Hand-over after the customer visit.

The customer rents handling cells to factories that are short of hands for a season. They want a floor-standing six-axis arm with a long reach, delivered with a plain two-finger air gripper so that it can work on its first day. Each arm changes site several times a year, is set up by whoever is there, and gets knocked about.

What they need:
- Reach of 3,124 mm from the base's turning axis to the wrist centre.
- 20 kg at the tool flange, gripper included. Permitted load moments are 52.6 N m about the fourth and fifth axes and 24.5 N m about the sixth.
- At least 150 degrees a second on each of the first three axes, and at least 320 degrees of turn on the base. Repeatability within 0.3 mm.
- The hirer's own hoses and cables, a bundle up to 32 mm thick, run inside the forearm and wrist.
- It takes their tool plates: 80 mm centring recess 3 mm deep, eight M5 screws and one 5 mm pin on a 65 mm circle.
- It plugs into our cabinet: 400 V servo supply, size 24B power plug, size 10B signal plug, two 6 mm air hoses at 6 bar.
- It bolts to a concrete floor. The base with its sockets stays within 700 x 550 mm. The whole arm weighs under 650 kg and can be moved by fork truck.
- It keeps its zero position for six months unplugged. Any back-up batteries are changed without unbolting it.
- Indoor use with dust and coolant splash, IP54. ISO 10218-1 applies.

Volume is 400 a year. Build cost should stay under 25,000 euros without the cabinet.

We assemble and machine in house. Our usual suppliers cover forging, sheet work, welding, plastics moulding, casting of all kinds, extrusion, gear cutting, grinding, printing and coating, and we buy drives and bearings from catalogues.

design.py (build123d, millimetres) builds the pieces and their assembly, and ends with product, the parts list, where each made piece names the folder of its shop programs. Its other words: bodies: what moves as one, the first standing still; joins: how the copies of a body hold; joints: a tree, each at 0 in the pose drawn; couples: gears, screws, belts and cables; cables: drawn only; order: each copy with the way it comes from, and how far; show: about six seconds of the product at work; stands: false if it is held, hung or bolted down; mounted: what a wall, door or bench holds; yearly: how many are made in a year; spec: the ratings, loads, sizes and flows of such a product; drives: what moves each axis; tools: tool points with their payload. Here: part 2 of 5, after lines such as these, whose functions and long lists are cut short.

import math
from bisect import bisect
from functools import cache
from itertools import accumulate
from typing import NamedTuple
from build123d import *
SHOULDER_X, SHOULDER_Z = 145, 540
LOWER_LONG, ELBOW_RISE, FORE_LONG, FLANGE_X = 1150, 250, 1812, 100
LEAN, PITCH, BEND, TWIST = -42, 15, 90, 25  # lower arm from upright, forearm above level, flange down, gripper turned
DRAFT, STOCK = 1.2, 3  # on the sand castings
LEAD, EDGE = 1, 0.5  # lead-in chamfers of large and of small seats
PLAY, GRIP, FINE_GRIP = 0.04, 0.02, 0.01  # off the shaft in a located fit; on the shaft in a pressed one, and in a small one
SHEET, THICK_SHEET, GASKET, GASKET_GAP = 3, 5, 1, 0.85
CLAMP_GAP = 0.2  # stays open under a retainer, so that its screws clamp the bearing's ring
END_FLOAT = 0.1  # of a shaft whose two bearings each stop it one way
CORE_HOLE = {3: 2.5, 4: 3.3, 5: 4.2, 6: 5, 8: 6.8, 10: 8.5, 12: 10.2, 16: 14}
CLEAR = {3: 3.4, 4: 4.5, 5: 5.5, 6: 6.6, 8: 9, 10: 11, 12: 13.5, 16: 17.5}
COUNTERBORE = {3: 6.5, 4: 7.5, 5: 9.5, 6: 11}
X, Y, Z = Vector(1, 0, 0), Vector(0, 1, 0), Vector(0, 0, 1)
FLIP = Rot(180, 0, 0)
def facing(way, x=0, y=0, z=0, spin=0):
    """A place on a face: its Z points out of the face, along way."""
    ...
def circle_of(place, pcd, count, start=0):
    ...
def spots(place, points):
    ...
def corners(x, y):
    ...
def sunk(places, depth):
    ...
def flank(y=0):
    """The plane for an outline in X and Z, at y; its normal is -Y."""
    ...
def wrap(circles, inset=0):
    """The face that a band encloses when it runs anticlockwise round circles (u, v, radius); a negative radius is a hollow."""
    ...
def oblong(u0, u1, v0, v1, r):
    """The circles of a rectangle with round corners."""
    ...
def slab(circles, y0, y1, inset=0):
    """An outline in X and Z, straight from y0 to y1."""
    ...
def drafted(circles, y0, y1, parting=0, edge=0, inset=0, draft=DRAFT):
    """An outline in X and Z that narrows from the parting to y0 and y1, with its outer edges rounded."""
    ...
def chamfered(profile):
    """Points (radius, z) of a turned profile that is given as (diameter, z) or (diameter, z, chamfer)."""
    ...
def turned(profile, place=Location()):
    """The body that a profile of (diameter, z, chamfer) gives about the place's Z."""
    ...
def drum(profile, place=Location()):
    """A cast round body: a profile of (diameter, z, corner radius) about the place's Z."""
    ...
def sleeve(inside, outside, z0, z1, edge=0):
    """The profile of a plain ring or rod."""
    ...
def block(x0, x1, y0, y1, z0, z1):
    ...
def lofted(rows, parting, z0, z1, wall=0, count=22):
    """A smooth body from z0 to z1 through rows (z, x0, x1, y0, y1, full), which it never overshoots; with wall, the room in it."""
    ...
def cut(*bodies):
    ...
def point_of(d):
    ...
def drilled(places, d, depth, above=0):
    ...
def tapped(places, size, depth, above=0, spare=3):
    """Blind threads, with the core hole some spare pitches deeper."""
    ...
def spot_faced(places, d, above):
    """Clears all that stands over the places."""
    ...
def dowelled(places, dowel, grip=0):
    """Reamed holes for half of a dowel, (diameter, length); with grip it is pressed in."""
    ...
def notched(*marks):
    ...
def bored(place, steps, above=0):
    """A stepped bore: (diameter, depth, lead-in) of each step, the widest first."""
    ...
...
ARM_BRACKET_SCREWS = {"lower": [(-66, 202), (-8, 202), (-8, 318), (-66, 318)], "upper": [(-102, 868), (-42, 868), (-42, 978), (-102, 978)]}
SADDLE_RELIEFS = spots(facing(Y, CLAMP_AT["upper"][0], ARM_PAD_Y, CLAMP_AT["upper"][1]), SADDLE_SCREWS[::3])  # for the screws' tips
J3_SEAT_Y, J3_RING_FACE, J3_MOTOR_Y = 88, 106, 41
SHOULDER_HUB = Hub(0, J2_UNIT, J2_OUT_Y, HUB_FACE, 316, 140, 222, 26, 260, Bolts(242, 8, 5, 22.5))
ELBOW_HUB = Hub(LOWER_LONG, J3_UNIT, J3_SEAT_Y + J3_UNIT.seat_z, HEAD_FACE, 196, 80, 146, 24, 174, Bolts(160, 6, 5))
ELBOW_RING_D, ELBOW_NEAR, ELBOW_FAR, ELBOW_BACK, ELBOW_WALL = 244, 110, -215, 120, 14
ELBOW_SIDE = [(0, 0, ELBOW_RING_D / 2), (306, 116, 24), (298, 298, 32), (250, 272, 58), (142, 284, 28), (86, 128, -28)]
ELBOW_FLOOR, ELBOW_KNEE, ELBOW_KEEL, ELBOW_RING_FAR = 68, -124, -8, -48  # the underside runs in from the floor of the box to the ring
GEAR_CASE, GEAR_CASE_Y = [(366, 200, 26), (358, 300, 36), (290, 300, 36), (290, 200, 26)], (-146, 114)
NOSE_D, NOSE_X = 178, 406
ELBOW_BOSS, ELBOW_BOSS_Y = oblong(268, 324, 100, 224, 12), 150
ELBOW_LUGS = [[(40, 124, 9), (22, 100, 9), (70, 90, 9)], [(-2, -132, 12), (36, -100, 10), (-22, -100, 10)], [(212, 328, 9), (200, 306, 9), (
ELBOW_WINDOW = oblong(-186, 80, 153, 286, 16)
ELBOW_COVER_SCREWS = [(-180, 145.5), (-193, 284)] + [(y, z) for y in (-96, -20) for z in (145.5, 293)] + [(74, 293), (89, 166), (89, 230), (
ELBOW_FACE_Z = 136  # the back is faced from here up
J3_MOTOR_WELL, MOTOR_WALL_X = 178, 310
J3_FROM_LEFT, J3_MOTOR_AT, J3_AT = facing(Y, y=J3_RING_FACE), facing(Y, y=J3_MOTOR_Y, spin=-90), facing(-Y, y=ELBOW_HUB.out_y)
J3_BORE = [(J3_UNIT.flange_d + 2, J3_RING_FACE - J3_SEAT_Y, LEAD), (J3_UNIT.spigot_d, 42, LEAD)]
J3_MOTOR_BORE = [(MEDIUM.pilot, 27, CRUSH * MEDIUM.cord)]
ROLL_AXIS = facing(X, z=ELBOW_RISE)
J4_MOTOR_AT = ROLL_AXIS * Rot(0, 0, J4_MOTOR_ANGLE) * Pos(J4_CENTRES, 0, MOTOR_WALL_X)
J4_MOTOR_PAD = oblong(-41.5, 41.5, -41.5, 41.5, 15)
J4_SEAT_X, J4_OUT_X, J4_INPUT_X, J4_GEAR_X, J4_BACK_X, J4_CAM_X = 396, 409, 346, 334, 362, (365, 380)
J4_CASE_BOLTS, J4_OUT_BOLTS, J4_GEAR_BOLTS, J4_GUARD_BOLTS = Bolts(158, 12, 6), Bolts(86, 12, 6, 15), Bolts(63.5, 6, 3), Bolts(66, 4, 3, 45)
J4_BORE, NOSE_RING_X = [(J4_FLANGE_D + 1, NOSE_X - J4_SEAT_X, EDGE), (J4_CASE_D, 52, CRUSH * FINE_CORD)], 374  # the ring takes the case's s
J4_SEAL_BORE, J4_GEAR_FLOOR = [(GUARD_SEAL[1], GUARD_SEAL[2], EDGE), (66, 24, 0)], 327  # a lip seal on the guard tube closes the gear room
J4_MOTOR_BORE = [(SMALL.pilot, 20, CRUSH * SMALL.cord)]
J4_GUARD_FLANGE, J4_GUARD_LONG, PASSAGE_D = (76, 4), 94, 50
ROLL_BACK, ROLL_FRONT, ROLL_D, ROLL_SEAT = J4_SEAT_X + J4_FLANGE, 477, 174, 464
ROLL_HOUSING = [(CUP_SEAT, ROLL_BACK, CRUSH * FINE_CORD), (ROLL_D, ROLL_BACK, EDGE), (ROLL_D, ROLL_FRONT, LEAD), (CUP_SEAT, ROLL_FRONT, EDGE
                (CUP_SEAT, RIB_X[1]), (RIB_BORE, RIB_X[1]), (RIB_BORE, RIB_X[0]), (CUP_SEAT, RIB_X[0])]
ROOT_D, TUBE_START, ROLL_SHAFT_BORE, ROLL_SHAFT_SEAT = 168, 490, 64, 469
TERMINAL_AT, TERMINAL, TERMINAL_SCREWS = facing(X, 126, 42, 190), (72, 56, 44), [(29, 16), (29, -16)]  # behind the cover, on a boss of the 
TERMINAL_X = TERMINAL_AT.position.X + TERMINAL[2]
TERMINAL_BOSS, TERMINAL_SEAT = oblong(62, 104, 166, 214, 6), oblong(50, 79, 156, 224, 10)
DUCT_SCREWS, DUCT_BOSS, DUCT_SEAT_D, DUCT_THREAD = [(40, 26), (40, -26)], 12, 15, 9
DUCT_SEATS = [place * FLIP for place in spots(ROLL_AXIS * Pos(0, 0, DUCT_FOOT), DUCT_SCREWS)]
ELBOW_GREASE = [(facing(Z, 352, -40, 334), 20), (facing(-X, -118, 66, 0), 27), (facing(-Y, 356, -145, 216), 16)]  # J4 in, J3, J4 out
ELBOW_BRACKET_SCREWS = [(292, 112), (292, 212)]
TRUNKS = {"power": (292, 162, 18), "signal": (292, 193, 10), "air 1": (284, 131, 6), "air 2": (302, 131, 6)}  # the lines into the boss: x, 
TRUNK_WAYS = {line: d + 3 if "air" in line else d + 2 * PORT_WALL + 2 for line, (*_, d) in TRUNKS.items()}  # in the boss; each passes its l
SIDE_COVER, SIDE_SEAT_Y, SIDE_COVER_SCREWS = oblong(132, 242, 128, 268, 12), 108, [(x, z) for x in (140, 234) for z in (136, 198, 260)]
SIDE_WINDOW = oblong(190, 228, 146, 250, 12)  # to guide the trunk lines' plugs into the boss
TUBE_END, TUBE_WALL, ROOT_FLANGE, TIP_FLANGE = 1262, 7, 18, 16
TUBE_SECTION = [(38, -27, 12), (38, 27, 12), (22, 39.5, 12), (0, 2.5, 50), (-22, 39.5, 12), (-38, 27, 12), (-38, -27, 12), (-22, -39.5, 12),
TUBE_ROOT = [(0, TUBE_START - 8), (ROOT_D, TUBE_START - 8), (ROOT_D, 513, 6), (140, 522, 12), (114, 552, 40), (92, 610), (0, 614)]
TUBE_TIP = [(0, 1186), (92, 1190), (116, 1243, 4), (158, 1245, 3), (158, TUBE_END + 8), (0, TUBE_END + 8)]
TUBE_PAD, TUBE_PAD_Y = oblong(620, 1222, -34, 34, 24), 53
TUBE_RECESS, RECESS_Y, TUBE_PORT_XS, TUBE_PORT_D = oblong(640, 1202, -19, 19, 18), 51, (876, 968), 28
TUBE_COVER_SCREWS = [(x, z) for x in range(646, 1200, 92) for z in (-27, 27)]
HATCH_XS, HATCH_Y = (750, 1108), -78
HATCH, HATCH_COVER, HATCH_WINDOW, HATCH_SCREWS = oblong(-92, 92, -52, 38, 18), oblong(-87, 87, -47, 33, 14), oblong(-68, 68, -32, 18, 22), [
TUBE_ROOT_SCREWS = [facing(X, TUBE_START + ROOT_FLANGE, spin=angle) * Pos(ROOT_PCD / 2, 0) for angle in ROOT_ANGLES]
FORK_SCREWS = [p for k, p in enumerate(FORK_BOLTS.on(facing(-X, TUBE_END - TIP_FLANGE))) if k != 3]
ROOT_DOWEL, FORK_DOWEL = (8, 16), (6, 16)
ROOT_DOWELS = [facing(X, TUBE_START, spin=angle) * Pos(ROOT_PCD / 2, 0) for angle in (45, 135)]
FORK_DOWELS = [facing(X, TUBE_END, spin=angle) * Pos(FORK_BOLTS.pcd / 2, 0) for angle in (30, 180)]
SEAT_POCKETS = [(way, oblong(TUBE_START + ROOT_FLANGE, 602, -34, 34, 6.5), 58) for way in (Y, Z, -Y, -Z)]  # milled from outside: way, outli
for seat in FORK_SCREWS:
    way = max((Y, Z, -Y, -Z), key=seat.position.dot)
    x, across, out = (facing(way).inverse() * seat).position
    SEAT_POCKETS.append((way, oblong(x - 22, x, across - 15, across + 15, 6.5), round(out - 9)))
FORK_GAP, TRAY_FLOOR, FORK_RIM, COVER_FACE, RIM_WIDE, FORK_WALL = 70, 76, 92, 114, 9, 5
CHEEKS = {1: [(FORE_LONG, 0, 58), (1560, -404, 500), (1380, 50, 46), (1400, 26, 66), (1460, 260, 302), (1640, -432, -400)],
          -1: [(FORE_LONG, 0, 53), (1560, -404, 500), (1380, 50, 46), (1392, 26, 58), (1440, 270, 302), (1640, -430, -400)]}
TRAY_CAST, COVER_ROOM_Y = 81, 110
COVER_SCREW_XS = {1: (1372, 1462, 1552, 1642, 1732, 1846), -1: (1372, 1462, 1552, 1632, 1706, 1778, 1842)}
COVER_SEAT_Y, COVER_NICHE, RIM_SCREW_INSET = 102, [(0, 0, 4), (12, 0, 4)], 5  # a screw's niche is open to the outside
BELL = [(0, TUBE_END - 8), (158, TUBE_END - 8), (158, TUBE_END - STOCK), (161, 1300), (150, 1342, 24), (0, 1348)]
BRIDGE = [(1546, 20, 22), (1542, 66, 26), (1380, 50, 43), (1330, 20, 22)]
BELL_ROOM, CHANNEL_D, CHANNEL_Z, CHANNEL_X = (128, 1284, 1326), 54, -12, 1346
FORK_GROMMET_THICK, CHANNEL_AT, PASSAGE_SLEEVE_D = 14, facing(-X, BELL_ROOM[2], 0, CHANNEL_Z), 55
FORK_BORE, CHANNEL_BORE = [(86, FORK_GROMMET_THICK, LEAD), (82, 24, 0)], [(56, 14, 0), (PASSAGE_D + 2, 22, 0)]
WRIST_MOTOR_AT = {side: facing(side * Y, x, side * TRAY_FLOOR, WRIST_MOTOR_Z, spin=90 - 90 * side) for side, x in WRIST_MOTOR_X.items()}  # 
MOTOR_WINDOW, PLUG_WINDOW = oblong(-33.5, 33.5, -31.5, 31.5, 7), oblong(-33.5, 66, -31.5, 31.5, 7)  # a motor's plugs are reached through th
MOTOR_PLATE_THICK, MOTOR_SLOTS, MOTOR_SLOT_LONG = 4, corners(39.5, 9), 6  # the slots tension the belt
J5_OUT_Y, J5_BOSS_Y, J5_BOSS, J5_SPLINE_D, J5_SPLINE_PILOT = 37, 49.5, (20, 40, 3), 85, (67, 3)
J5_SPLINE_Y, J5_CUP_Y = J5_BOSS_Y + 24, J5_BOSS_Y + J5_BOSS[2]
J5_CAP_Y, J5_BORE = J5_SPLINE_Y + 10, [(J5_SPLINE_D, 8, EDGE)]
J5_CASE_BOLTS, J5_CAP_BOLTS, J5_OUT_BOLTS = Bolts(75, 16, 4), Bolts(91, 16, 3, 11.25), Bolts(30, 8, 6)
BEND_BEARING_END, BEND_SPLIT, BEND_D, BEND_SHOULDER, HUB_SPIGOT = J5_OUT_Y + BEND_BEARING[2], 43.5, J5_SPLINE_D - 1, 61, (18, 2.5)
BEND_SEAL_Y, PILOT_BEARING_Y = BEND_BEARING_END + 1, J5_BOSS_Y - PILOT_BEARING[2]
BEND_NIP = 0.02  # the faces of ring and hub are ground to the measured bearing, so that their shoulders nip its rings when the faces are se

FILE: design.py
BEND_BARREL = [(BEND_BEARING[1], BEND_SPLIT, 0.3), (BEND_D, BEND_SPLIT, 0.3), (BEND_D, FORK_GAP - 2), (J5_SPLINE_D - GRIP, FORK_GAP - 1), (J5_SPLINE_D - GRIP, J5_SPLINE_Y, 0.3),
               (J5_SPLINE_PILOT[0], J5_SPLINE_Y, 0.3), (J5_SPLINE_PILOT[0], J5_CUP_Y), (BEND_SEAL[1], J5_CUP_Y - 1.5), (BEND_SEAL[1], BEND_SEAL_Y), (BEND_SHOULDER, BEND_SEAL_Y),
               (BEND_SHOULDER, BEND_BEARING_END), (BEND_BEARING[1], BEND_BEARING_END)]
BEND_HUB = [(10, J5_OUT_Y - HUB_SPIGOT[1]), (HUB_SPIGOT[0] - GRIP, J5_OUT_Y - HUB_SPIGOT[1], 0.3), (HUB_SPIGOT[0] - GRIP, J5_OUT_Y), (BEND_BEARING[0] - FINE_GRIP, J5_OUT_Y, 0.3),
            (BEND_BEARING[0] - FINE_GRIP, BEND_BEARING_END - BEND_NIP), (BEND_SEAL[0], BEND_BEARING_END - BEND_NIP, 0.3),
            (BEND_SEAL[0], BEND_SEAL_Y + BEND_SEAL[2], EDGE), (J5_BOSS[1], BEND_SEAL_Y + BEND_SEAL[2], 0.3),
            (J5_BOSS[1], J5_BOSS_Y), (PILOT_BEARING[1], J5_BOSS_Y, 0.3), (PILOT_BEARING[1], PILOT_BEARING_Y), (16, PILOT_BEARING_Y), (16, PILOT_BEARING_Y - 1), (10, PILOT_BEARING_Y - 1)]
# The input shaft runs in a bearing in the cap and a pilot bearing in the hub; a lip seal in the cap's neck keeps the grease from the belt
WAVE_BEARING_Y, J5_CAP_D, J5_CAP_TOP, J5_PLUG_Y, BEND_DISH = J5_CAP_Y + 0.5, 97, J5_CAP_Y + 3, 88, (36, 97)
WAVE_SHOULDER_Y, J5_NECK_Y = WAVE_BEARING_Y + WAVE_BEARING[2] + END_FLOAT, BEND_DISH[1] - 0.5
J5_CAP = [(WAVE_BEARING[1], J5_CAP_Y, 0.3), (J5_SPLINE_D, J5_CAP_Y), (J5_SPLINE_D, TRAY_FLOOR, 0.3), (J5_CAP_D, TRAY_FLOOR, 0.3), (J5_CAP_D, J5_CAP_TOP, 0.3), (66, J5_CAP_TOP), (66, J5_PLUG_Y, 0.3),
          (BEND_DISH[0] - 2, J5_PLUG_Y), (BEND_DISH[0] - 2, J5_NECK_Y, EDGE), (WAVE_SEAL[1], J5_NECK_Y, 0.3), (WAVE_SEAL[1], WAVE_SHOULDER_Y), (WAVE_BEARING[1], WAVE_SHOULDER_Y)]
CAP_GREASE = circle_of(Pos(0, 0, J5_PLUG_Y), 54, 2, 90)
BEND_AXIS = {side: facing(side * Y, FORE_LONG) for side in (1, -1)}
JOURNAL_Y, EAR_ROOM_X, JOURNAL_STEP_X, TRAY_CORNER = 81, FORE_LONG - 92, FORE_LONG - 107, 11  # the right cheek steps out, 3 mm clear of the wrist's ear
JOURNAL_FACE = JOURNAL_Y + JOURNAL_BEARING[2]
JOURNAL_BORE = [(JOURNAL_BEARING[1], JOURNAL_BEARING[2] + 1, EDGE)]  # the bearing floats in it

# ---------------------------------------------------------------- wrist body, in the wrist's frame
WRIST_RING_D, WRIST_RING_BACK, WRIST_RING_FRONT, WRIST_PARTING = 132, 40, 83, 68
EARS = {1: (38, 25.5, J5_OUT_Y), -1: (42, 25.5, 78)}  # radius, inner face and outer face
EAR_LAND, EAR_RELIEF = 55, (BEND_D + 3, 2.5)  # the land bears on the hub and the bearing's inner ring; the relief clears the bend ring
TWIST_AXIS = facing(X)
RETAINER_BOLTS = Bolts(114, 8, 4, 22.5)
PINION_Y = (RING_GEAR.pitch_d + RING_PINION.pitch_d) / 2
PINION_AXIS, CROSS_AXIS = facing(X, y=-PINION_Y), facing(-Y)
WRIST_GREASE = [(facing(Z, 0, -PINION_Y, 41), 20), (facing(Z, 58, 0, 65), 20)]  # in at the bevels and out at the ring gear, with the depth
TEETH_X, FLANGE_BEARING_X = (50, 66), 67
FLANGE_SHOULDER = FLANGE_BEARING_X + FLANGE_BEARING[2]
RING_BORE = [(FLANGE_BEARING[1], WRIST_RING_FRONT - FLANGE_BEARING_X, CRUSH * FINE_CORD - CLAMP_GAP), (92, 35, 0), (NECK_SEAL[1], 40, EDGE), (53, 44, 0)]
SHAFT_D, SHIM = SHAFT_BEARING[0], (18, 1)  # both shafts of J6; the shims behind the bevels, DIN 988
BEVEL_ROOM_D, BEVEL_CAP, BEVEL_FRONT, PINION_WAY = 45, (-34, 7), 1.6, 21
BEVEL_HUBS = {BEVEL_GEAR: (2.6, 22, 22), BEVEL_PINION: (1.7, 16, 23.5)}  # the back cone in modules, the hub, and its end from the apex
SHAFT_BEARING_X, NEEDLE_X = BEVEL_HUBS[BEVEL_GEAR][2] + SHIM[1], 35
BEVEL_MOUTH = PINION_AXIS * FLIP * Pos(0, 0, EARS[-1][0])
BEVEL_BORE = [(BEVEL_ROOM_D, EARS[-1][0] + SHAFT_BEARING_X, 0), (PINION_WAY, EARS[-1][0] + FLANGE_BEARING_X, 0)]
# The pinion's bearings lie off centre in a sleeve, which is turned by its slots until the teeth have no more play, and then locked
ECCENTRIC, ECCENTRIC_D, ECCENTRIC_X, ECCENTRIC_SLOT = 0.2, 34, (21, NEEDLE_X + NEEDLE_BEARING[2]), (4, 2)
ECCENTRIC_AXIS, ECCENTRIC_MOUTH = PINION_AXIS * Pos(0, ECCENTRIC), Pos(0, -ECCENTRIC, ECCENTRIC_X[0]) * FLIP
ECCENTRIC_BLANK = sleeve(22, ECCENTRIC_D - GRIP, *ECCENTRIC_X, EDGE)
ECCENTRIC_BORE = [(SHAFT_BEARING[1] - FINE_GRIP, SHAFT_BEARING_X + SHAFT_BEARING[2] - ECCENTRIC_X[0], 0), (NEEDLE_BEARING[1] - GRIP, ECCENTRIC_X[1] - ECCENTRIC_X[0], 0)]
ECCENTRIC_LOCK, LOCK_LONG = facing(Z, 33, -PINION_Y, ECCENTRIC + (ECCENTRIC_D - GRIP) / 2), 20  # where its set screw bears
SPACER = sleeve(SHAFT_D + 0.2, 15, SHAFT_BEARING_X + SHAFT_BEARING[2], NEEDLE_X)
PINION_END, SHAFT_END = 9, PULLEY_END - 0.5  # the shafts stop short, so that the end washers clamp the hubs
SHAFT_KEY, WHEEL_KEY = 10, 8
PINION_SHAFT = [(0, PINION_END), (SHAFT_D - FINE_GRIP, PINION_END, 0.3), (SHAFT_D - FINE_GRIP, ECCENTRIC_X[1]), (14.4, ECCENTRIC_X[1]), (14.4, TEETH_X[0]),
                (RING_PINION.tip_d, TEETH_X[0]), (RING_PINION.tip_d, TEETH_X[1]), (0, TEETH_X[1])]
CROSS_BEARING_Y = PINION_Y + BEVEL_HUBS[BEVEL_PINION][2] + SHIM[1]
CROSS_BEARING_END = CROSS_BEARING_Y + 2 * CROSS_BEARING[2]
# A lip seal in the trunnion runs on a ground sleeve, which the twist wheel clamps; an O-ring in the sleeve's chamfer closes the fit on the shaft
CROSS_SEAL_Y, TWIST_HUB_Y, SLEEVE_CORD = CROSS_BEARING_END + 1, SHAFT_END - WHEEL_KEY, 1
SEAL_SLEEVE = [(SHAFT_D, CROSS_BEARING_END, CRUSH * SLEEVE_CORD), (CROSS_SEAL[0], CROSS_BEARING_END), (CROSS_SEAL[0], TWIST_HUB_Y, EDGE), (SHAFT_D, TWIST_HUB_Y)]
TRUNNION_D, TRUNNION_Y = 36, (73, 99)
TRUNNION_BORE, J5_OUT_BORE = [(TRUNNION_D, 13, EDGE)], [(HUB_SPIGOT[0], HUB_SPIGOT[1] + 0.5, 0.3)]
TRUNNION = [(CROSS_BEARING[1] - FINE_GRIP, TRUNNION_Y[0], 0.3), (TRUNNION_D - GRIP, TRUNNION_Y[0], 0.3), (TRUNNION_D - GRIP, EARS[-1][2]), (JOURNAL_BEARING[0] + FINE_GRIP, EARS[-1][2], EDGE),
            (JOURNAL_BEARING[0] + FINE_GRIP, JOURNAL_FACE), (60, JOURNAL_FACE), (60, TRUNNION_Y[1], EDGE), (CROSS_SEAL[1], TRUNNION_Y[1], EDGE), (CROSS_SEAL[1], CROSS_SEAL_Y),
            (23.5, CROSS_SEAL_Y), (23.5, CROSS_BEARING_END), (CROSS_BEARING[1] - FINE_GRIP, CROSS_BEARING_END)]
TRUNNION_SCREWS, TRUNNION_SEAT = corners(8, 21), 90.5
WHEEL_DISH = (63, 100.5)  # the twist wheel's rim runs round the trunnion
FLANGE_END = FLANGE_BEARING_X - 3
RING_GEAR_BLANK = [(PASSAGE_D + 1, 43, EDGE), (NECK_SEAL[0], 43, EDGE), (NECK_SEAL[0], TEETH_X[0]), (RING_GEAR.tip_d, TEETH_X[0]), (RING_GEAR.tip_d, TEETH_X[1]), (78, TEETH_X[1]),
                   (78, FLANGE_BEARING_X), (FLANGE_BEARING[0] + FINE_GRIP, FLANGE_BEARING_X, 0.3), (FLANGE_BEARING[0] + FINE_GRIP, FLANGE_END - CLAMP_GAP), (PASSAGE_D + 1, FLANGE_END - CLAMP_GAP)]
RING_GEAR_BOLTS, RING_GEAR_SEAT = Bolts(62, 12, 3, 15), 55.5
FLANGE_D, FLANGE_BOLTS, FLANGE_DOWEL = FLANGE_SEAL[0], Bolts(65, 8, 5), Bolts(65, 1, 5, 22.5)  # the tool's face: pilot h7, bore and dowel H7
TOOL_FLANGE = [(PASSAGE_D, FLANGE_END, EDGE), (FLANGE_BEARING[0] + FINE_GRIP, FLANGE_END, EDGE), (FLANGE_BEARING[0] + FINE_GRIP, FLANGE_SHOULDER), (FLANGE_D - GRIP, FLANGE_SHOULDER),
               (FLANGE_D - GRIP, FLANGE_X, LEAD), (PASSAGE_D, FLANGE_X, LEAD)]
RETAINER_D, RETAINER_FRONT, RETAINER_SEAT = 131, 92, 87.5
RETAINER = [(90, FLANGE_SHOULDER), (FLANGE_BEARING[1] - PLAY, FLANGE_SHOULDER, 0.3), (FLANGE_BEARING[1] - PLAY, WRIST_RING_FRONT + CLAMP_GAP), (RETAINER_D, WRIST_RING_FRONT + CLAMP_GAP, EDGE),
            (RETAINER_D, RETAINER_FRONT, 2), (FLANGE_SEAL[1], RETAINER_FRONT, EDGE), (FLANGE_SEAL[1], RETAINER_FRONT - FLANGE_SEAL[2]), (90, RETAINER_FRONT - FLANGE_SEAL[2])]

# ---------------------------------------------------------------- zero marks, two an axis, each in its piece's frame
MARKS = {
    "J1": (Mark(facing(Z, 0, -168, BASE_HIGH, spin=-90), 20, 4), Mark(facing(-Z, 0, -175, TURRET_UNDER, spin=90), 20)),
    "J2": (Mark(SHOULDER_FROM_LEFT * Rot(0, 0, 180) * Pos(168, 0), 12), Mark(facing(-Y, -164, HUB_RIM, spin=180), 14, 3)),
    "J3": (Mark(facing(-Y, -103, HEAD_RIM, LOWER_LONG, spin=180), 10, 3), Mark(J3_FROM_LEFT * Rot(0, 0, 180) * Pos(115, 0), 10)),
    "J4": (Mark(facing(Z, z=ROLL_FRONT, spin=-45) * Pos(80, 0), 10), Mark(facing(Z, z=TUBE_START, spin=-45) * Pos(83, 0), 4, TUBE_START - ROLL_FRONT - 0.5)),
    "J5": (Mark(BEND_AXIS[-1] * Pos(CHEEKS[-1][0][2] + 0.5, 0, FORK_RIM), 4, FORK_RIM - JOURNAL_Y + 0.5), Mark(facing(-Y, 46, -EARS[-1][2]), 25)),
    "J6": (Mark(facing(Z, z=RETAINER_FRONT, y=52, spin=90), 16), Mark(Pos(40, 0, FLANGE_X), 4, 6)),
}

# ---------------------------------------------------------------- gripper; its X is the jaws' way, its Z points from the flange
TOOL_AT = facing(X, FLANGE_X, spin=90 + TWIST)
ADAPTER_THICK = 10
ADAPTER = [(36, 0), (FLANGE_D, 0), (FLANGE_D, -3, EDGE), (98, -3, EDGE), (98, ADAPTER_THICK, EDGE), (36, ADAPTER_THICK, EDGE)]
ADAPTER_SEAT, FLANGE_PIN = 4.5, (FLANGE_DOWEL.size, 12)
GRIPPER_AT = TOOL_AT * Pos(0, 0, ADAPTER_THICK)
GRIPPER_LONG, GRIPPER_WIDE, GRIPPER_NECK, GRIPPER_STEP, GRIPPER_HIGH = 178, 54, 124, 16, 50
GRIPPER_SCREWS, GRIPPER_SEAT, GRIPPER_PORTS = corners(37, 20), 26, [(9, 0), (-9, 0)]
JAW_FROM, JAW_TO, JAW_TOP, JAW_SHUT, JAW_OPEN = 16, 76, 55, 4, 12
FINGER = [(20, 0), (72, 0), (72, 12), (54, 12), (54, 114), (40, 131), (5, 131), (5, 125), (12, 125), (12, 108), (20, 108)]  # the lip at its tip goes under the part
FINGER_THICK, FINGER_SCREWS = 26, [(36, 28), (63, 12)]  # along the jaw, and the height of the seat
FINGER_FILLET = 3.5
GRIPPER_DOWELS, GRIPPER_DOWEL, FINGER_DOWELS, FINGER_DOWEL = [(43, 0), (-43, 0)], (5, 10), [(26, 0), (50, 0)], (4, 10)


# ---------------------------------------------------------------- the castings as they leave the sand: a body, and the room in it
def upright(circles, z0, z1, edge=0, inset=0, draft=DRAFT):
    """A plan outline that narrows from z0 up to z1, with its top edge rounded."""
    body = Solid.extrude_taper(Plane.XY.offset(z0) * wrap(circles, inset), Z * (z1 - z0), draft)
    return body.fillet(edge, body.faces().sort_by(Axis.Z)[-1].edges()) if edge else body


def prism(circles, place, z0, z1, inset=0):
    return place * Solid.extrude(Plane.XY.offset(z0) * wrap(circles, inset), Z * (z1 - z0))


def rod(d, z0, z1, place=Location()):
    return turned(sleeve(0, d, z0, z1), place)


def roofed(z0, z1, place=Location()):
    """All between z0 and z1 of the place, at its parting y = 0; both faces fall away from there by the draft."""
    fall = 400 * math.tan(math.radians(DRAFT))
    gable = [(-400, z0 + fall), (0, z0), (400, z0 + fall), (400, z1 - fall), (0, z1), (-400, z1 - fall)]
    return place * Solid.extrude(Face(Wire.make_polygon([(-500, y, z) for y, z in gable])), X * 1000)


def cored(place, steps, above=STOCK):
    """The room that a core leaves for a stepped bore, with stock on all its faces."""
    profile, top = [(0, above)], above
    for d, depth, _ in steps:
        profile += [(d - 2 * STOCK, top), (d - 2 * STOCK, top := STOCK - depth)]
    return turned(profile + [(0, top)], place)


def blended(body, r):
    """Adds a body to the casting that is being built, and rounds the creases where they meet."""
    add(body)
    fillet(edges(Select.NEW), r)


def base_rib(angle):
    foot = Plane.XY.offset(FOOT_THICK - 6) * Pos(RIB_REACH - 24, 0) * wrap([(16, 0, RIB_THICK / 2), (-16, 0, RIB_THICK / 2)])
    top = Plane.XY.offset(RIB_HIGH) * Pos(BASE_ROOM_D / 2 + 4, 0) * wrap([(3, 0, RIB_THICK / 4), (-3, 0, RIB_THICK / 4)])
    return Rot(0, 0, angle) * Solid.make_loft([foot.outer_wire(), top.outer_wire()], ruled=True)


@cache
def base_body():
    with BuildPart() as part:
        add(upright(FOOT, -STOCK, FOOT_THICK, edge=7, draft=3))
        add(drum(BASE_DRUM))
        add(upright(BOX_PLAN, -STOCK, BASE_HIGH - 2, edge=10))
        fillet([edge for edge in edges(Select.NEW) if edge.bounding_box().size.Z > BASE_HIGH / 2], 10)
        blended([base_rib(angle) for angle in RIB_ANGLES], 4)
    return part.part


@cache
def base_room():
    with BuildPart() as part:
        add(drum([(0, -STOCK), (BASE_ROOM_D, -STOCK), (BASE_ROOM_D - 8, DECK_UNDER - STOCK, 14), (0, DECK_UNDER - STOCK)]))
        box = upright(BOX_ROOM, BASE_WALL, BASE_HIGH - 2 - BASE_WALL, edge=6)
        add(box - drum([(0, DECK_UNDER - 12), (BASE_ROOM_D + 6, DECK_UNDER - 12, 8), (BASE_ROOM_D + 6, BASE_HIGH), (0, BASE_HIGH)]))
        add(prism(BOX_WINDOW, facing(X), BOX_BACK - 10, BOX_BACK + 30))
        add(rod(GUARD_D - 2 * STOCK, DECK_UNDER - 10, DECK_TOP + 10))
        add(drum([(0, DECK_TOP + STOCK), (BASE_WELL_D, DECK_TOP + STOCK, 3), (BASE_WELL_D + 4, BASE_HIGH), (0, BASE_HIGH)]))
    return part.part


@cache
def turret_pocket():
    return drafted(PEDESTAL, GUSSET_Y - 40, RING_FACE - 4 - PEDESTAL_WALL, inset=PEDESTAL_WALL)

@cache
def turret_trunk():
    """The disc with its horns and motor house, and the shoulder ring."""
    with BuildPart() as part:
        add(drum(TURRET_DISC) & roofed(TURRET_UNDER - 6, 400))
        for x in HORN_XS:
            horn = oblong(x - HORN_WIDE / 2, x + HORN_WIDE / 2, HORN_Z - HORN_HIGH / 2, HORN_Z + HORN_HIGH / 2, 20)
            blended(drafted(horn, -HORN_Y - STOCK, HORN_Y + STOCK, draft=1.5), 5)
        blended(drafted(HORN_WEB, -HORN_Y + 26, HORN_Y - 26, edge=8), 4)
        add(prism(MOTOR_HOUSE, Location(), 200, 400) & roofed(TURRET_UNDER - 6, J1_MOTOR_Z + 7))
        ring = [(0, RING_BACK), (RING_D - 1, RING_BACK, 3), (RING_D, 0), (RING_D - 4, RING_FACE + STOCK), (0, RING_FACE + STOCK)]
        add(drum(ring, facing(Y, SHOULDER_X, 0, SHOULDER_Z)))
    return part.part


@cache
def turret_body():
    with BuildPart() as part:
        add([drafted(PEDESTAL, GUSSET_Y, RING_FACE - 4, edge=5), drafted(PEDESTAL_LUG, -LUG_Y, 0, edge=6)])
        with BuildSketch(Plane.YZ):  # the gusset runs out into the ring
            Polygon((GUSSET_Y - 1, GUSSET_Z), (RING_BACK + 2, SHOULDER_Z), (RING_BACK + 2, 800), (GUSSET_Y - 1, 800), align=None)
        extrude(amount=400, both=True, mode=Mode.SUBTRACT)
        cut(turret_pocket())
        add(turret_trunk())
        *upper, front = (drafted(lug, 0, LUG_Y, edge=6) for lug in TURRET_LUGS)
        for lug in upper:
            blended(lug, 4)
        add([front, Solid.make_loft([(flank(y) * wrap(outline)).outer_wire() for y, outline in PEDESTAL_RIB.items()], ruled=True)])
    return part.part


@cache
def turret_rooms():
    """The gear room of J1 and the reducer's seat of J2."""
    with BuildPart() as gears:
        add(cored(TURRET_FROM_BELOW, J1_BORE[:3] + J1_BORE[-1:], above=14))
        house = prism(HOUSE_ROOM, Location(), HOUSE_FLOOR, HOUSE_ROOF)
        add(house.fillet(6, house.edges().filter_by(Plane.XY)) - rod(150, GEAR_ROOM_TOP - STOCK - 1, 400))
        add(rod(J1_MOTOR_BORE[1][0] - 2 * STOCK, -8, 50, J1_MOTOR_AT))
        add(rod(J1_BORE[-1][0] - 2 * STOCK, J1_MOTOR_Z, J1_MOTOR_Z + 40))  # the cables' way out
    return gears.part, cored(SHOULDER_FROM_LEFT, J2_BORE + [(LARGE.pilot, RING_FACE - RING_BACK + STOCK, 0)])


@cache
def arm_hubs():
    return [drum(ARM_HUB, facing(Y)), drum(ARM_HEAD, facing(Y, z=LOWER_LONG))]


@cache
def lower_arm_body():
    with BuildPart() as part:
        add(lofted(ARM_ROWS, ARM_PARTING, ARM_ROWS[0][0], ARM_ROWS[-1][0]))
        for hub, r in zip(arm_hubs(), (20, 12)):
            blended(hub, r)
        blended(drafted(ARM_HEEL, ARM_PARTING, 194, ARM_PARTING, edge=8), 8)
        blended(drafted(ARM_LUG, *ARM_LUG_Y, ARM_PARTING, edge=5), 4)
        for pad in ARM_PADS.values():
            blended(drafted(pad, 194, ARM_PAD_Y + STOCK, 194), 2.5)
        for hub in (SHOULDER_HUB, ELBOW_HUB):  # the wells for the screws; their floors are relieved round the grease plugs
            deep = hub.face_y - hub.out_y - hub.wall
            cut(drum([(0, -2), (hub.relief_d - 2, -2), (hub.relief_d + 2, STOCK), (hub.well_d - 8, STOCK), (hub.well_d - 5, deep + 5), (0, deep + 5)], hub.floor))
    return part.part


@cache
def lower_arm_rooms():
    """The hollow of the shank with its two windows, and the cups round the reducers."""
    with BuildPart() as shank:
        add(lofted(ARM_ROWS, ARM_PARTING, *ARM_ROOM, wall=ARM_WALL))
        cut(*arm_hubs())
        for window in ARM_WINDOWS.values():
            add(slab(window, 170, ARM_PAD_Y + STOCK))
    cups = [drum([(0, -8), (hub.relief_d - 6, -8), (hub.relief_d + 2, 2), (hub.cup_d, 2, 5), (hub.cup_d + 2, hub.out_y - OUT_PILOT - rim), (0, hub.out_y - OUT_PILOT - rim)], hub.seat)
            for hub, rim in ((SHOULDER_HUB, HUB_RIM), (ELBOW_HUB, HEAD_RIM))]
    return shank.part, *cups


def elbow_undercuts(wall=0):
    """Cuts the underside and the back of the far side from the elbow's box, or with wall from the room in it."""
    with BuildSketch(Plane.YZ) as under:
        Polygon((ELBOW_FAR - 5, ELBOW_FLOOR + 3 + wall), (ELBOW_FAR - 5, -150), (ELBOW_KEEL + 1.2 * wall, -150), (ELBOW_KEEL + 1.2 * wall, -124),
                (ELBOW_KNEE + wall / 2, ELBOW_FLOOR + wall), align=None)
        fillet(under.vertices().sort_by_distance((ELBOW_KNEE, ELBOW_FLOOR, 0))[0], 24 + wall)
    extrude(under.sketch, amount=400, both=True, mode=Mode.SUBTRACT)
    with BuildSketch(Plane.XY) as back:
        Polygon((-130, ELBOW_RING_FAR + wall), (-130, ELBOW_FAR - 5), (ELBOW_BACK - 0.5 + wall, ELBOW_FAR - 5), (ELBOW_BACK - 4 + wall, ELBOW_RING_FAR + wall), align=None)
    extrude(back.sketch, amount=136, both=True, mode=Mode.SUBTRACT)


@cache
def elbow_body():
    with BuildPart() as part:
        add(drafted(ELBOW_SIDE, ELBOW_FAR, ELBOW_NEAR, edge=10))
        elbow_undercuts()
        blended(drafted(GEAR_CASE, *GEAR_CASE_Y, edge=20), 8)
        blended(drum([(0, 350), (NOSE_D + 2, 354), (NOSE_D, NOSE_X + STOCK), (0, NOSE_X + 2 * STOCK)], ROLL_AXIS), 4)
        blended(drafted(ELBOW_BOSS, 80, ELBOW_BOSS_Y + STOCK, 80), 5)
        for lug in ELBOW_LUGS:
            blended(drafted(lug, 0, 92, edge=5), 3)
    return part.part


@cache
def elbow_rooms():
    """The box with the gear room of J4, and the seats of J3."""
    with BuildPart() as box:
        add(drafted(ELBOW_SIDE, ELBOW_FAR + ELBOW_WALL, ELBOW_NEAR - ELBOW_WALL, inset=ELBOW_WALL, edge=5))
        elbow_undercuts(ELBOW_WALL)
        cut(rod(ELBOW_RING_D - 20, -100, 120, facing(Y)), rod(J3_BORE[0][0] + 16, J3_SEAT_Y - 10, 120, facing(Y)), block(MOTOR_WALL_X + 2, 400, -300, 200, 0, 400))
        cut(prism(J4_MOTOR_PAD, J4_MOTOR_AT, -2, 5, inset=1), prism(TERMINAL_BOSS, facing(X), TERMINAL_X - 2, TERMINAL_X + 16))
        add(prism(ELBOW_WINDOW, facing(X), ELBOW_BACK - 7, ELBOW_BACK + 20))
        add(slab(ELBOW_BOSS, 80, ELBOW_BOSS_Y - 16, inset=11) & block(0, MOTOR_WALL_X, 0, 200, 122, 202))
        gears = drafted(GEAR_CASE, GEAR_CASE_Y[0] + 12, GEAR_CASE_Y[1] - 12, inset=10, edge=10)
        add((gears & block(J4_GEAR_FLOOR, 400, -300, 200, 0, 400)) - rod(NOSE_D - 4, NOSE_RING_X, 400, ROLL_AXIS))
        add(rod(J4_SEAL_BORE[1][0] - 2 * STOCK, MOTOR_WALL_X - 10, J4_GEAR_FLOOR + 5, ROLL_AXIS))
        add(cored(ROLL_AXIS * Pos(0, 0, NOSE_X), J4_BORE, above=2 * STOCK))
    with BuildPart() as seats:
        add(cored(J3_FROM_LEFT, J3_BORE[1:] + [(MEDIUM.pilot, 80, 0)], above=ELBOW_NEAR - J3_RING_FACE))
        add(drum([(0, -STOCK), (J3_MOTOR_WELL, -STOCK, 3), (J3_MOTOR_WELL + 6, -180), (0, -180)], J3_MOTOR_AT))
    return box.part, seats.part


@cache
def tube_body():
    with BuildPart() as part:
        add(prism(TUBE_SECTION, facing(X), TUBE_START + 20, TUBE_END - 10))
        for end in (TUBE_ROOT, TUBE_TIP):
            add(drum(end, facing(X)) & roofed(TUBE_START - 5, TUBE_END + 5, Rot(0, 90, 0)))
        add(drafted(TUBE_PAD, 36, TUBE_PAD_Y + 2, 36))
        cut(drafted(TUBE_RECESS, RECESS_Y, TUBE_PAD_Y + 2, TUBE_PAD_Y + 2, draft=15))
        for x in HATCH_XS:
            add(Pos(x, 0) * drafted(HATCH, HATCH_Y - 2, 0, edge=4))
    return part.part


@cache
def tube_room():
    with BuildPart() as part:
        add(prism(TUBE_SECTION, facing(X), TUBE_START + 80, TUBE_END - 40, inset=TUBE_WALL))
        add(drum([(0, TUBE_START - 7), (56, TUBE_START - 7), (56, 512), (80, 542), (80, TUBE_END + 7), (0, TUBE_END + 7)], facing(X)))
        add([rod(TUBE_PORT_D, 30, RECESS_Y, facing(Y, x)) for x in TUBE_PORT_XS])
        for x in HATCH_XS:
            add(Pos(x, 0) * slab(HATCH, HATCH_Y + 10, -20, inset=9))
            add(Pos(x, 0) * slab(HATCH_WINDOW, HATCH_Y - 2, -30))
    return part.part


def tray(side, inset=RIM_WIDE):
    """The outline of the room in a cheek or in its cover."""
    return [(x, z, r - inset) for x, z, r in CHEEKS[side]]


@cache
def fork_root():
    """The bell that takes the tube, and the bridge that holds the motors."""
    with BuildPart() as part:
        add(drum(BELL, facing(X)) & roofed(TUBE_END - 5, 1400, Rot(0, 90, 0)))
        add(drafted(BRIDGE, -FORK_GAP - 2, FORK_GAP + 2, draft=0.6))
    return part.part


def cheek_body(side):
    rim = side * (FORK_RIM + 3)
    room = drafted(tray(side), side * TRAY_CAST, rim, rim, inset=1.5, draft=2)
    with BuildPart() as part:
        add(drafted(CHEEKS[side], 0, side * (FORK_RIM + 2), inset=-2))
        cut(block(1300, 1900, -FORK_GAP, FORK_GAP, -100, 150))
        if side < 0:
            room -= drafted(oblong(JOURNAL_STEP_X - 8, 1900, -100, 100, 5), -TRAY_CAST, rim, -TRAY_CAST, draft=2)
            cut(block(EAR_ROOM_X, 1900, -JOURNAL_Y, 0, -100, 150))
        cut(room)
    return part.part


@cache
def fork_body():
    with BuildPart() as part:
        add([cheek_body(side) for side in CHEEKS])
        add(fork_root())
    return part.part


@cache
def fork_channel():
    return prism([(0, CHANNEL_Z + way * 2, CHANNEL_D / 2) for way in (1, -1)], facing(X), CHANNEL_X, 1600)


@cache
def fork_room():
    d, x0, x1 = BELL_ROOM
    neck = FORK_BORE[-1][0] - 2 * STOCK
    with BuildPart() as part:
        add(slab(BRIDGE, -FORK_GAP + 4, FORK_GAP - 4, inset=FORK_WALL + 1))
        cut(rod(CHANNEL_D + 2 * FORK_WALL, x1, 1600, facing(X, z=CHANNEL_Z + 2)))
        add(drum([(0, TUBE_END - 7), (neck, TUBE_END - 7), (neck, x0), (d, x0, 6), (d, x1, 20), (0, x1)], facing(X)))
        add([rod(CHANNEL_BORE[0][0] - 2 * STOCK, x1 - CHANNEL_X - 1, 1, CHANNEL_AT), fork_channel()])
    return part.part


def cover_room(side):
    rim = side * (FORK_RIM - 1)
    return drafted(tray(side, RIM_WIDE + 2), rim, side * COVER_ROOM_Y, rim, edge=3, draft=2)


@cache
def cover_body(side):
    rim = side * (FORK_RIM - 1)
    with BuildPart() as part:
        add(drafted(CHEEKS[side], rim, side * COVER_FACE, rim, edge=7))
        cut(cover_room(side))
    return part.part


def ear_outline(side):
    r = EARS[side][0]
    return [(0, 0, r), (WRIST_PARTING + 4, -r, 4), (WRIST_PARTING + 4, r, 4)]


@cache
def wrist_body():
    with BuildPart() as part:
        add(drum([(46, WRIST_RING_BACK), (WRIST_RING_D - 2, WRIST_RING_BACK, 8), (WRIST_RING_D, WRIST_PARTING), (WRIST_RING_D - 1, WRIST_RING_FRONT + 2),
                  (46, WRIST_RING_FRONT + 2), (44, WRIST_PARTING)], TWIST_AXIS))
        for side, (_, inner, outer) in EARS.items():
            with BuildSketch(Plane.XY) as across:  # drafted along the twist axis, with stock on the outer face
                Polygon(*[(x, side * y) for x, y in ((-60, inner + 2), (WRIST_PARTING, inner), (WRIST_PARTING, outer + 3.5), (-60, outer + 1.5))][::side], align=None)
            ear = slab(ear_outline(side), -90, 90)
            ear &= extrude(across.sketch, amount=60, both=True, mode=Mode.PRIVATE)
            add(ear.fillet(2 if side < 0 else 4, [e for e in ear.edges() if e.center().X < WRIST_PARTING - 1 and abs(e.tangent_at(0.5).Y) < 0.5]))
    return part.part


# ---------------------------------------------------------------- the castings, machined
def make_base():
    with BuildPart() as part:
        add(base_body())
        cut(base_room())
        split(bisect_by=Plane.XY)
        split(bisect_by=Plane.YZ.offset(BOX_BACK))
        spot_faced([FLOOR_SEAT], FLOOR_COVER_D + 2, 10)
        tapped(FLOOR_BOLTS.on(FLOOR_SEAT), 4, 7)
        spot_faced([DECK_FROM_BELOW], DECK_SEAT_D, 10)
        spot_faced([DECK_FROM_ABOVE], BASE_WELL_D - 8, 10)
        bored(DECK_FROM_ABOVE, DECK_BORE, 1)
        drilled(J1_UNIT.out_bolts.on(J1_AT), CLEAR[16], 30, 1)
        dowelled([J1_UNIT.dowel_on(J1_AT)], J1_UNIT.dowel, GRIP)
        cut(turned([(0, 0), (GUARD_D + 2 * DECK_LEAD, 0), (GUARD_D, -(lead := DECK_LEAD / math.tan(math.radians(DECK_LEAD_ANGLE)))), (0, -lead)], DECK_FROM_BELOW))
        tapped([*GUARD_BOLTS.on(DECK_FROM_BELOW), DECK_EARTH], 5, 11)
        grease_port(*BASE_GREASE)
        drilled([J1_AT * DRAIN_AT], DRAIN_D, J1_AT.position.Z - DRAIN_Z + DRAIN_D / 2)
        spot_faced(sunk([J1_AT * DRAIN_AT], GUARD_GROOVE_DEEP), DRAIN_SEAT_D, 3)
        tapped(BASE_STOP_HOLES, 8, 10, spare=2)
        notched(MARKS["J1"][0])
        drilled(ANCHORS, ANCHOR_D, 30)
        spot_faced(ANCHORS, ANCHOR_SEAT, 20)
        drilled(FOOT_DOWELS, FOOT_DOWEL_D, FOOT_DOWEL_DEEP)
        drilled(FOOT_DOWELS, DOWEL_VENT, FOOT_THICK + 2)
        tapped(spots(PLATE_AT * Pos(0, 0, -GASKET_GAP), PLATE_SCREWS), 5, 10)
    return part.part


def make_turret():
    with BuildPart() as part:
        add(turret_body())
        cut(*turret_rooms())
        split(bisect_by=Plane.XY.offset(TURRET_UNDER))
        bored(TURRET_FROM_BELOW, J1_BORE)
        tapped(J1_UNIT.case_bolts.on(TURRET_FROM_BELOW), 12, 18)
        cut(prism(J1_MOTOR_SEAT, J1_MOTOR_AT, -10, 0))
        bored(J1_MOTOR_AT * FLIP, J1_MOTOR_BORE)
        tapped(LARGE.bolts.on(J1_MOTOR_AT * FLIP), 12, 20)
        spot_faced([SHOULDER_FROM_LEFT], RING_D + 4, 10)
        bored(SHOULDER_FROM_LEFT, J2_BORE)
        tapped(sunk(J2_UNIT.case_bolts.on(SHOULDER_FROM_LEFT), J2_BORE[0][1]), 12, 23)
        spot_faced([J2_MOTOR_AT * FLIP], J2_MOTOR_SEAT, 10)
        bored(J2_MOTOR_AT * FLIP, J2_MOTOR_BORE)
        tapped(LARGE.bolts.on(J2_MOTOR_AT * FLIP), 12, 15, spare=2)
        spot_faced([facing(way * Y, x, way * HORN_Y, HORN_Z) for way in (1, -1) for x in HORN_XS], HORN_HIGH + 8, 10)
        tapped(HORN_HOLES, 12, 18)
        drilled(JACK_HOLES, CLEAR[8], 66)
        cut(prism(BRACKET_SEAT, Location(), TURRET_BRACKET_Z, TURRET_BRACKET_Z + 20))
        tapped(spots(Pos(0, 0, TURRET_BRACKET_Z), TURRET_BRACKET_SCREWS), 8, 14)
        tapped(TURRET_STOP_HOLES, 8, 12)
        notched(MARKS["J1"][1], MARKS["J2"][0])
        for place, depth in TURRET_GREASE:
            grease_port(place, depth)
    return part.part


def grease_port(place, depth, size=GREASE_THREAD):
    """A spot face, a thread for the plug, and the way on to the gears."""
    long, *_, seat = GREASE_PLUGS[size]
    core = CORE_HOLE[size]
    spot_faced([place], seat, 12)
    cut(turned([(0, 0), (size, 0), (size, -long - 3), (core, -long - 3), (core, -depth), (0, -depth - point_of(core))], place))


def make_lower_arm():
    with BuildPart() as part:
        add(lower_arm_body())
        cut(*lower_arm_rooms())
        for hub in (SHOULDER_HUB, ELBOW_HUB):
            spot_faced([hub.seat], hub.unit.out_d + 12, 3)
            bored(hub.seat, [(hub.unit.out_d, OUT_PILOT, LEAD), (hub.ring_d, OUT_PILOT + CORD_DEEP, 0)])
            spot_faced([hub.face], hub.cover_d + 30, 10)
            spot_faced([hub.floor], hub.well_d, 40)
            drilled(hub.unit.out_bolts.on(hub.floor), CLEAR[hub.unit.out_bolts.size], hub.wall + 1)
            dowelled([hub.unit.dowel_on(hub.seat * Pos(0, 0, -OUT_PILOT))], hub.unit.dowel, GRIP)
            tapped(hub.cover_bolts.on(hub.face), 5, 9)
            for place in hub.grease:
                grease_port(place * Pos(0, 0, -1), hub.wall)
        for end, pad in ARM_PADS.items():
            cut(slab(pad, ARM_PAD_Y, ARM_PAD_Y + 10, inset=-4))
            tapped([facing(Y, x, ARM_PAD_Y, z) for x, z in ARM_BRACKET_SCREWS[end]], 5, 8)
        drilled(SADDLE_RELIEFS, CORE_HOLE[8], 3)
        notched(MARKS["J2"][1], MARKS["J3"][0])
    return part.part

def make_elbow_housing():
    with BuildPart() as part:
        add(elbow_body())
        cut(*elbow_rooms())
        spot_faced([J3_FROM_LEFT], ELBOW_RING_D + 4, 10)
        bored(J3_FROM_LEFT, J3_BORE)
        tapped(sunk(J3_UNIT.case_bolts.on(J3_FROM_LEFT), J3_BORE[0][1]), 8, 19)
        spot_faced([J3_MOTOR_AT * FLIP], J3_MOTOR_WELL - 8, 10)
        bored(J3_MOTOR_AT * FLIP, J3_MOTOR_BORE)
        tapped(MEDIUM.bolts.on(J3_MOTOR_AT * FLIP), 8, 15)
        split(bisect_by=Plane.YZ.offset(NOSE_X), keep=Keep.BOTTOM)
        bored(ROLL_AXIS * Pos(0, 0, NOSE_X), J4_BORE)
        bored(ROLL_AXIS * Pos(0, 0, J4_GEAR_FLOOR), J4_SEAL_BORE, 2)
        tapped(J4_CASE_BOLTS.on(ROLL_AXIS * Pos(0, 0, J4_SEAT_X)), 6, 14)
        cut(prism(J4_MOTOR_PAD, J4_MOTOR_AT, -5, 0))
        bored(J4_MOTOR_AT * FLIP, J4_MOTOR_BORE)
        tapped(SMALL.bolts.on(J4_MOTOR_AT * FLIP), 5, 10)
        cut(block(ELBOW_BACK - 12, ELBOW_BACK, ELBOW_FAR - 10, ELBOW_NEAR + 10, ELBOW_FACE_Z, 340))
        for y, z in ELBOW_COVER_SCREWS:  # the top row stops short of the room's corner
            tapped([facing(-X, ELBOW_BACK, y, z)], 5, 7.4 if z > ELBOW_WINDOW[1][1] else 8)
        cut(prism(TERMINAL_SEAT, facing(X), TERMINAL_X - 5, TERMINAL_X))
        tapped([place * FLIP for place in spots(TERMINAL_AT * Pos(0, 0, TERMINAL[2]), TERMINAL_SCREWS)], 4, 8)
        notched(MARKS["J3"][1])
        cut(slab(ELBOW_BOSS, ELBOW_BOSS_Y, ELBOW_BOSS_Y + 10, inset=-2))
        tapped([facing(Y, x, ELBOW_BOSS_Y, z) for x, z in ELBOW_BRACKET_SCREWS], 6, 13)
        for line, (x, z, _) in TRUNKS.items():
            drilled([facing(Y, x, ELBOW_BOSS_Y, z)], TRUNK_WAYS[line], 22)
        cut(slab(SIDE_COVER, SIDE_SEAT_Y, ELBOW_NEAR + 2, inset=-1), slab(SIDE_WINDOW, ELBOW_NEAR - ELBOW_WALL - 1, SIDE_SEAT_Y))
        tapped([facing(Y, x, SIDE_SEAT_Y, z) for x, z in SIDE_COVER_SCREWS], 4, 7)
        spot_faced(DUCT_SEATS, DUCT_SEAT_D, 4)
        tapped(DUCT_SEATS, 5, DUCT_THREAD, spare=2)
        for place, depth in ELBOW_GREASE:
            grease_port(place, depth)
    return part.part


def make_forearm_tube():
    with BuildPart() as part:
        add(tube_body())
        cut(tube_room())
        split(bisect_by=Plane.YZ.offset(TUBE_START))
        split(bisect_by=Plane.YZ.offset(TUBE_END), keep=Keep.BOTTOM)
        cut(*(prism(outline, facing(way), floor, 100) for way, outline, floor in SEAT_POCKETS))
        drilled(TUBE_ROOT_SCREWS, CLEAR[8], ROOT_FLANGE + 1)
        drilled(FORK_SCREWS, CLEAR[8], TIP_FLANGE + 1)
        dowelled([place * FLIP for place in ROOT_DOWELS], ROOT_DOWEL)
        dowelled(FORK_DOWELS, FORK_DOWEL)
        cut(slab(TUBE_PAD, TUBE_PAD_Y, TUBE_PAD_Y + 5, inset=-2))
        tapped([facing(Y, x, TUBE_PAD_Y, z) for x, z in TUBE_COVER_SCREWS], 4, 7, spare=2)
        for x in HATCH_XS:
            cut(Pos(x, 0) * slab(HATCH, HATCH_Y - 5, HATCH_Y))
            tapped([facing(-Y, x + dx, HATCH_Y, z) for dx, z in HATCH_SCREWS], 4, 7, spare=2)
    return part.part


@cache
def cover_screws(side):
    """(x, z) of the screws on a cheek's rim."""
    line = wrap(CHEEKS[side], RIM_SCREW_INSET).outer_wire()
    hits = [v for x in COVER_SCREW_XS[side] for e in line.edges() for v in e.find_intersection_points(Axis((x, -200, 0), Y))]
    return sorted({(round(v.X, 1), round(v.Y, 1)) for v in hits})


def tray_floor(side):
    """The floor stops short of the right cheek's step."""
    if side > 0:
        return wrap(tray(side))
    floor = (wrap(tray(side)) & Pos(JOURNAL_STEP_X - 300, 0) * Face.make_rect(600, 400)).face()
    return floor.fillet_2d(TRAY_CORNER, floor.vertices().group_by(Axis.X)[-1])


def cheek_windows(side):
    """Outline and place of the windows for a cheek's own motor, and for the plugs of the other one."""
    return [(MOTOR_WINDOW, WRIST_MOTOR_AT[side]), (PLUG_WINDOW, WRIST_MOTOR_AT[-side] * Pos(0, 0, -2 * TRAY_FLOOR) * FLIP)]


def make_wrist_fork():
    with BuildPart() as part:
        add(fork_body())
        cut(fork_room())
        split(bisect_by=Plane.YZ.offset(TUBE_END))
        bored(facing(-X, TUBE_END), FORK_BORE)
        bored(CHANNEL_AT, CHANNEL_BORE, 2)
        tapped(sunk(FORK_SCREWS, TIP_FLANGE), 8, 19)
        dowelled([place * FLIP for place in FORK_DOWELS], FORK_DOWEL, GRIP)
        cut(slab(tray(-1), -JOURNAL_FACE, -FORK_RIM))
        for side in CHEEKS:
            cut(slab(CHEEKS[side], side * FORK_RIM, side * (FORK_RIM + 5), inset=-4))
            extrude(flank(side * TRAY_FLOOR) * tray_floor(side), amount=FORK_RIM - TRAY_FLOOR, dir=side * Y, mode=Mode.SUBTRACT)
            cut(*(prism(outline, place, FORK_GAP - 8 - TRAY_FLOOR, 0) for outline, place in cheek_windows(side)))
            tapped(spots(WRIST_MOTOR_AT[side], MOTOR_SLOTS), 4, 7, spare=2)
            tapped([facing(side * Y, x, side * FORK_RIM, z) for x, z in cover_screws(side)], 4, 7.2, spare=2)
        bored(BEND_AXIS[1] * Pos(0, 0, TRAY_FLOOR), J5_BORE)
        drilled(J5_CAP_BOLTS.on(BEND_AXIS[1] * Pos(0, 0, TRAY_FLOOR)), J5_CAP_BOLTS.size, 8)
        bored(BEND_AXIS[-1] * Pos(0, 0, JOURNAL_FACE), JOURNAL_BORE)
        notched(MARKS["J5"][0])
    return part.part


def cover_seats(side):
    """Places of the screws on a cover; the X of each points to the outside."""
    rim = (flank(side * COVER_SEAT_Y) * wrap(CHEEKS[side])).outer_wire()
    points = [Vector(x, side * COVER_SEAT_Y, z) for x, z in cover_screws(side)]
    return [Plane(point, rim.closest_points(point)[0] - point, side * Y).location for point in points]


def fork_cover(side):
    with BuildPart() as part:
        add(cover_body(side))
        split(bisect_by=Plane((0, side * (FORK_RIM + GASKET_GAP), 0), X, side * Y))
        drilled(cover_seats(side), CLEAR[4], 12)
        cut(*(prism(COVER_NICHE, seat, 0, COVER_FACE - COVER_SEAT_Y + 1) for seat in cover_seats(side)))
    return part.part


def make_left_cover():
    return fork_cover(1)


def make_right_cover():
    return fork_cover(-1)


def make_wrist_body():
    left, right = (facing(side * Y, y=side * EARS[side][2]) for side in (1, -1))
    with BuildPart() as part:
        add(wrist_body())
        split(bisect_by=Plane.YZ.offset(WRIST_RING_FRONT), keep=Keep.BOTTOM)
        front = TWIST_AXIS * Pos(0, 0, WRIST_RING_FRONT)
        bored(front, RING_BORE)
        tapped(RETAINER_BOLTS.on(front), 4, 11)
        split(bisect_by=Plane(right), keep=Keep.BOTTOM)
        spot_faced([left], EAR_RELIEF[0], WRIST_RING_D / 2)
        cut(turned(sleeve(EAR_LAND, EAR_RELIEF[0], -EAR_RELIEF[1], 0), left))
        bored(left, J5_OUT_BORE)
        drilled(J5_OUT_BOLTS.on(left), J5_OUT_BOLTS.size, 20)
        bored(BEVEL_MOUTH, BEVEL_BORE, 2)
        cut(rod(ECCENTRIC_D, *ECCENTRIC_X, ECCENTRIC_AXIS), rod(6, -2, 30, ECCENTRIC_LOCK))
        bored(right, TRUNNION_BORE)
        tapped(spots(right, TRUNNION_SCREWS), 4, 8.5)
        for place, depth in WRIST_GREASE:
            grease_port(place, depth, WRIST_GREASE_THREAD)
        notched(MARKS["J5"][1])
    return part.part


def revolved(profile):
    """Starts a turned piece from its profile."""
    with BuildSketch(Plane.XZ) as half:
        Polygon(*chamfered(profile), align=None)
    revolve(half.sketch, Axis.Z)


def flank_of(gear, teeth=None, steps=4):
    """One flank of a tooth from root to tip as (radius, angle from the tooth's middle); teeth: the virtual number of a bevel gear."""
    m, z, pressure = gear.module, teeth or gear.teeth, math.radians(PRESSURE_ANGLE)
    pitch = m * z / 2
    base, root, tip = pitch * math.cos(pressure), pitch - 1.25 * m, pitch + m
    involute = lambda r: math.tan(a := math.acos(min(base / r, 1))) - a
    half = (math.pi / 2 * m - gear.backlash) / (2 * pitch) + involute(pitch)
    radii = [root + (tip - root) * k / steps for k in range(steps + 1)]
    return [(r, half - involute(r)) for r in radii]


def polar(r, angle):
    return Vector(r * math.cos(angle), r * math.sin(angle))


def hobbed(gear, z0, z1):
    """Cuts the gaps of a spur gear; a tooth lies on X."""
    side, step, edges = flank_of(gear), 2 * math.pi / gear.teeth, []
    (root, foot), (tip, crest) = side[0], side[-1]
    for a in (k * step for k in range(gear.teeth)):
        edges += [Edge.make_spline([polar(r, a - t) for r, t in side]), Edge.make_line(polar(tip, a - crest), polar(tip + 0.2, a)),
                  Edge.make_line(polar(tip + 0.2, a), polar(tip, a + crest)), Edge.make_spline([polar(r, a + t) for r, t in side[::-1]]),
                  Edge.make_line(polar(root, a + foot), polar(root, a + step - foot))]
    outside = Face(Wire.make_circle(tip + 2), [Wire(edges)])
    extrude(Pos(0, 0, z0) * outside, amount=z1 - z0, dir=Z, mode=Mode.SUBTRACT)


def keyway(shaft, key, z0, z1):
    cut(block(0, shaft / 2 + KEYWAY_DEEP[key], -key / 2, key / 2, z0, z1))


def keyseat(shaft, z0, z1):
    """Milled along Z on the X side, with a round end beyond each end of the key."""
    cut(prism([(0, z, KEY / 2) for z in (z0, z1)], facing(X), shaft / 2 - KEYSEAT_DEEP, shaft / 2))


def countersunk(places, size, d, depth):
    cut(*(turned([(0, 0), (d, 0), (CLEAR[size], (CLEAR[size] - d) / 2), (CLEAR[size], -depth), (0, -depth)], place) for place in places))


def counterbored(places, size, above, depth):
    """For cap screws whose heads bear at the places."""
    drilled(places, CLEAR[size], depth)
    spot_faced(places, COUNTERBORE[size], above)


def make_j1_guard_tube():
    with BuildPart() as part:
        revolved(J1_GUARD)
        cut(turned(sleeve(GUARD_RING_D, GUARD_D, GUARD_RING_Z - GUARD_GROOVE / 2, GUARD_RING_Z + GUARD_GROOVE / 2)))
        drilled(GUARD_BOLTS.on(), CLEAR[5], 10)
    return part.part


def make_centre_gear():
    with BuildPart() as part:
        revolved(CENTRE_GEAR_BLANK)
        hobbed(CENTRE_GEAR, 0, 24)
        counterbored(CENTRE_GEAR_BOLTS.on(Pos(0, 0, CENTRE_GEAR_SEAT)), 6, 8, 16)
    return part.part


def make_j1_pinion():
    with BuildPart() as part:
        revolved(J1_PINION_BLANK)
        hobbed(J1_PINION, 26, 52)
        keyway(LARGE.shaft, LARGE.key, 0, 52)
    return part.part


def end_washer(size):
    d, thick, sink = END_WASHERS[size]
    return [(CLEAR[size], 0), (d, 0, EDGE), (d, thick, EDGE), (sink, thick), (CLEAR[size], thick - (sink - CLEAR[size]) / 2)]


def make_j1_end_washer():
    with BuildPart() as part:
        revolved(end_washer(8))
    return part.part


def make_j4_end_washer():
    with BuildPart() as part:
        revolved(end_washer(5))
    return part.part


def make_wrist_end_washer():
    with BuildPart() as part:
        revolved(end_washer(4))
    return part.part


def make_roll_housing():
    with BuildPart() as part:
        revolved(ROLL_HOUSING)
        counterbored(J4_CASE_BOLTS.on(Pos(0, 0, ROLL_SEAT)), 6, ROLL_FRONT - ROLL_SEAT, ROLL_SEAT - J4_SEAT_X)
        notched(MARKS["J4"][0])
    return part.part
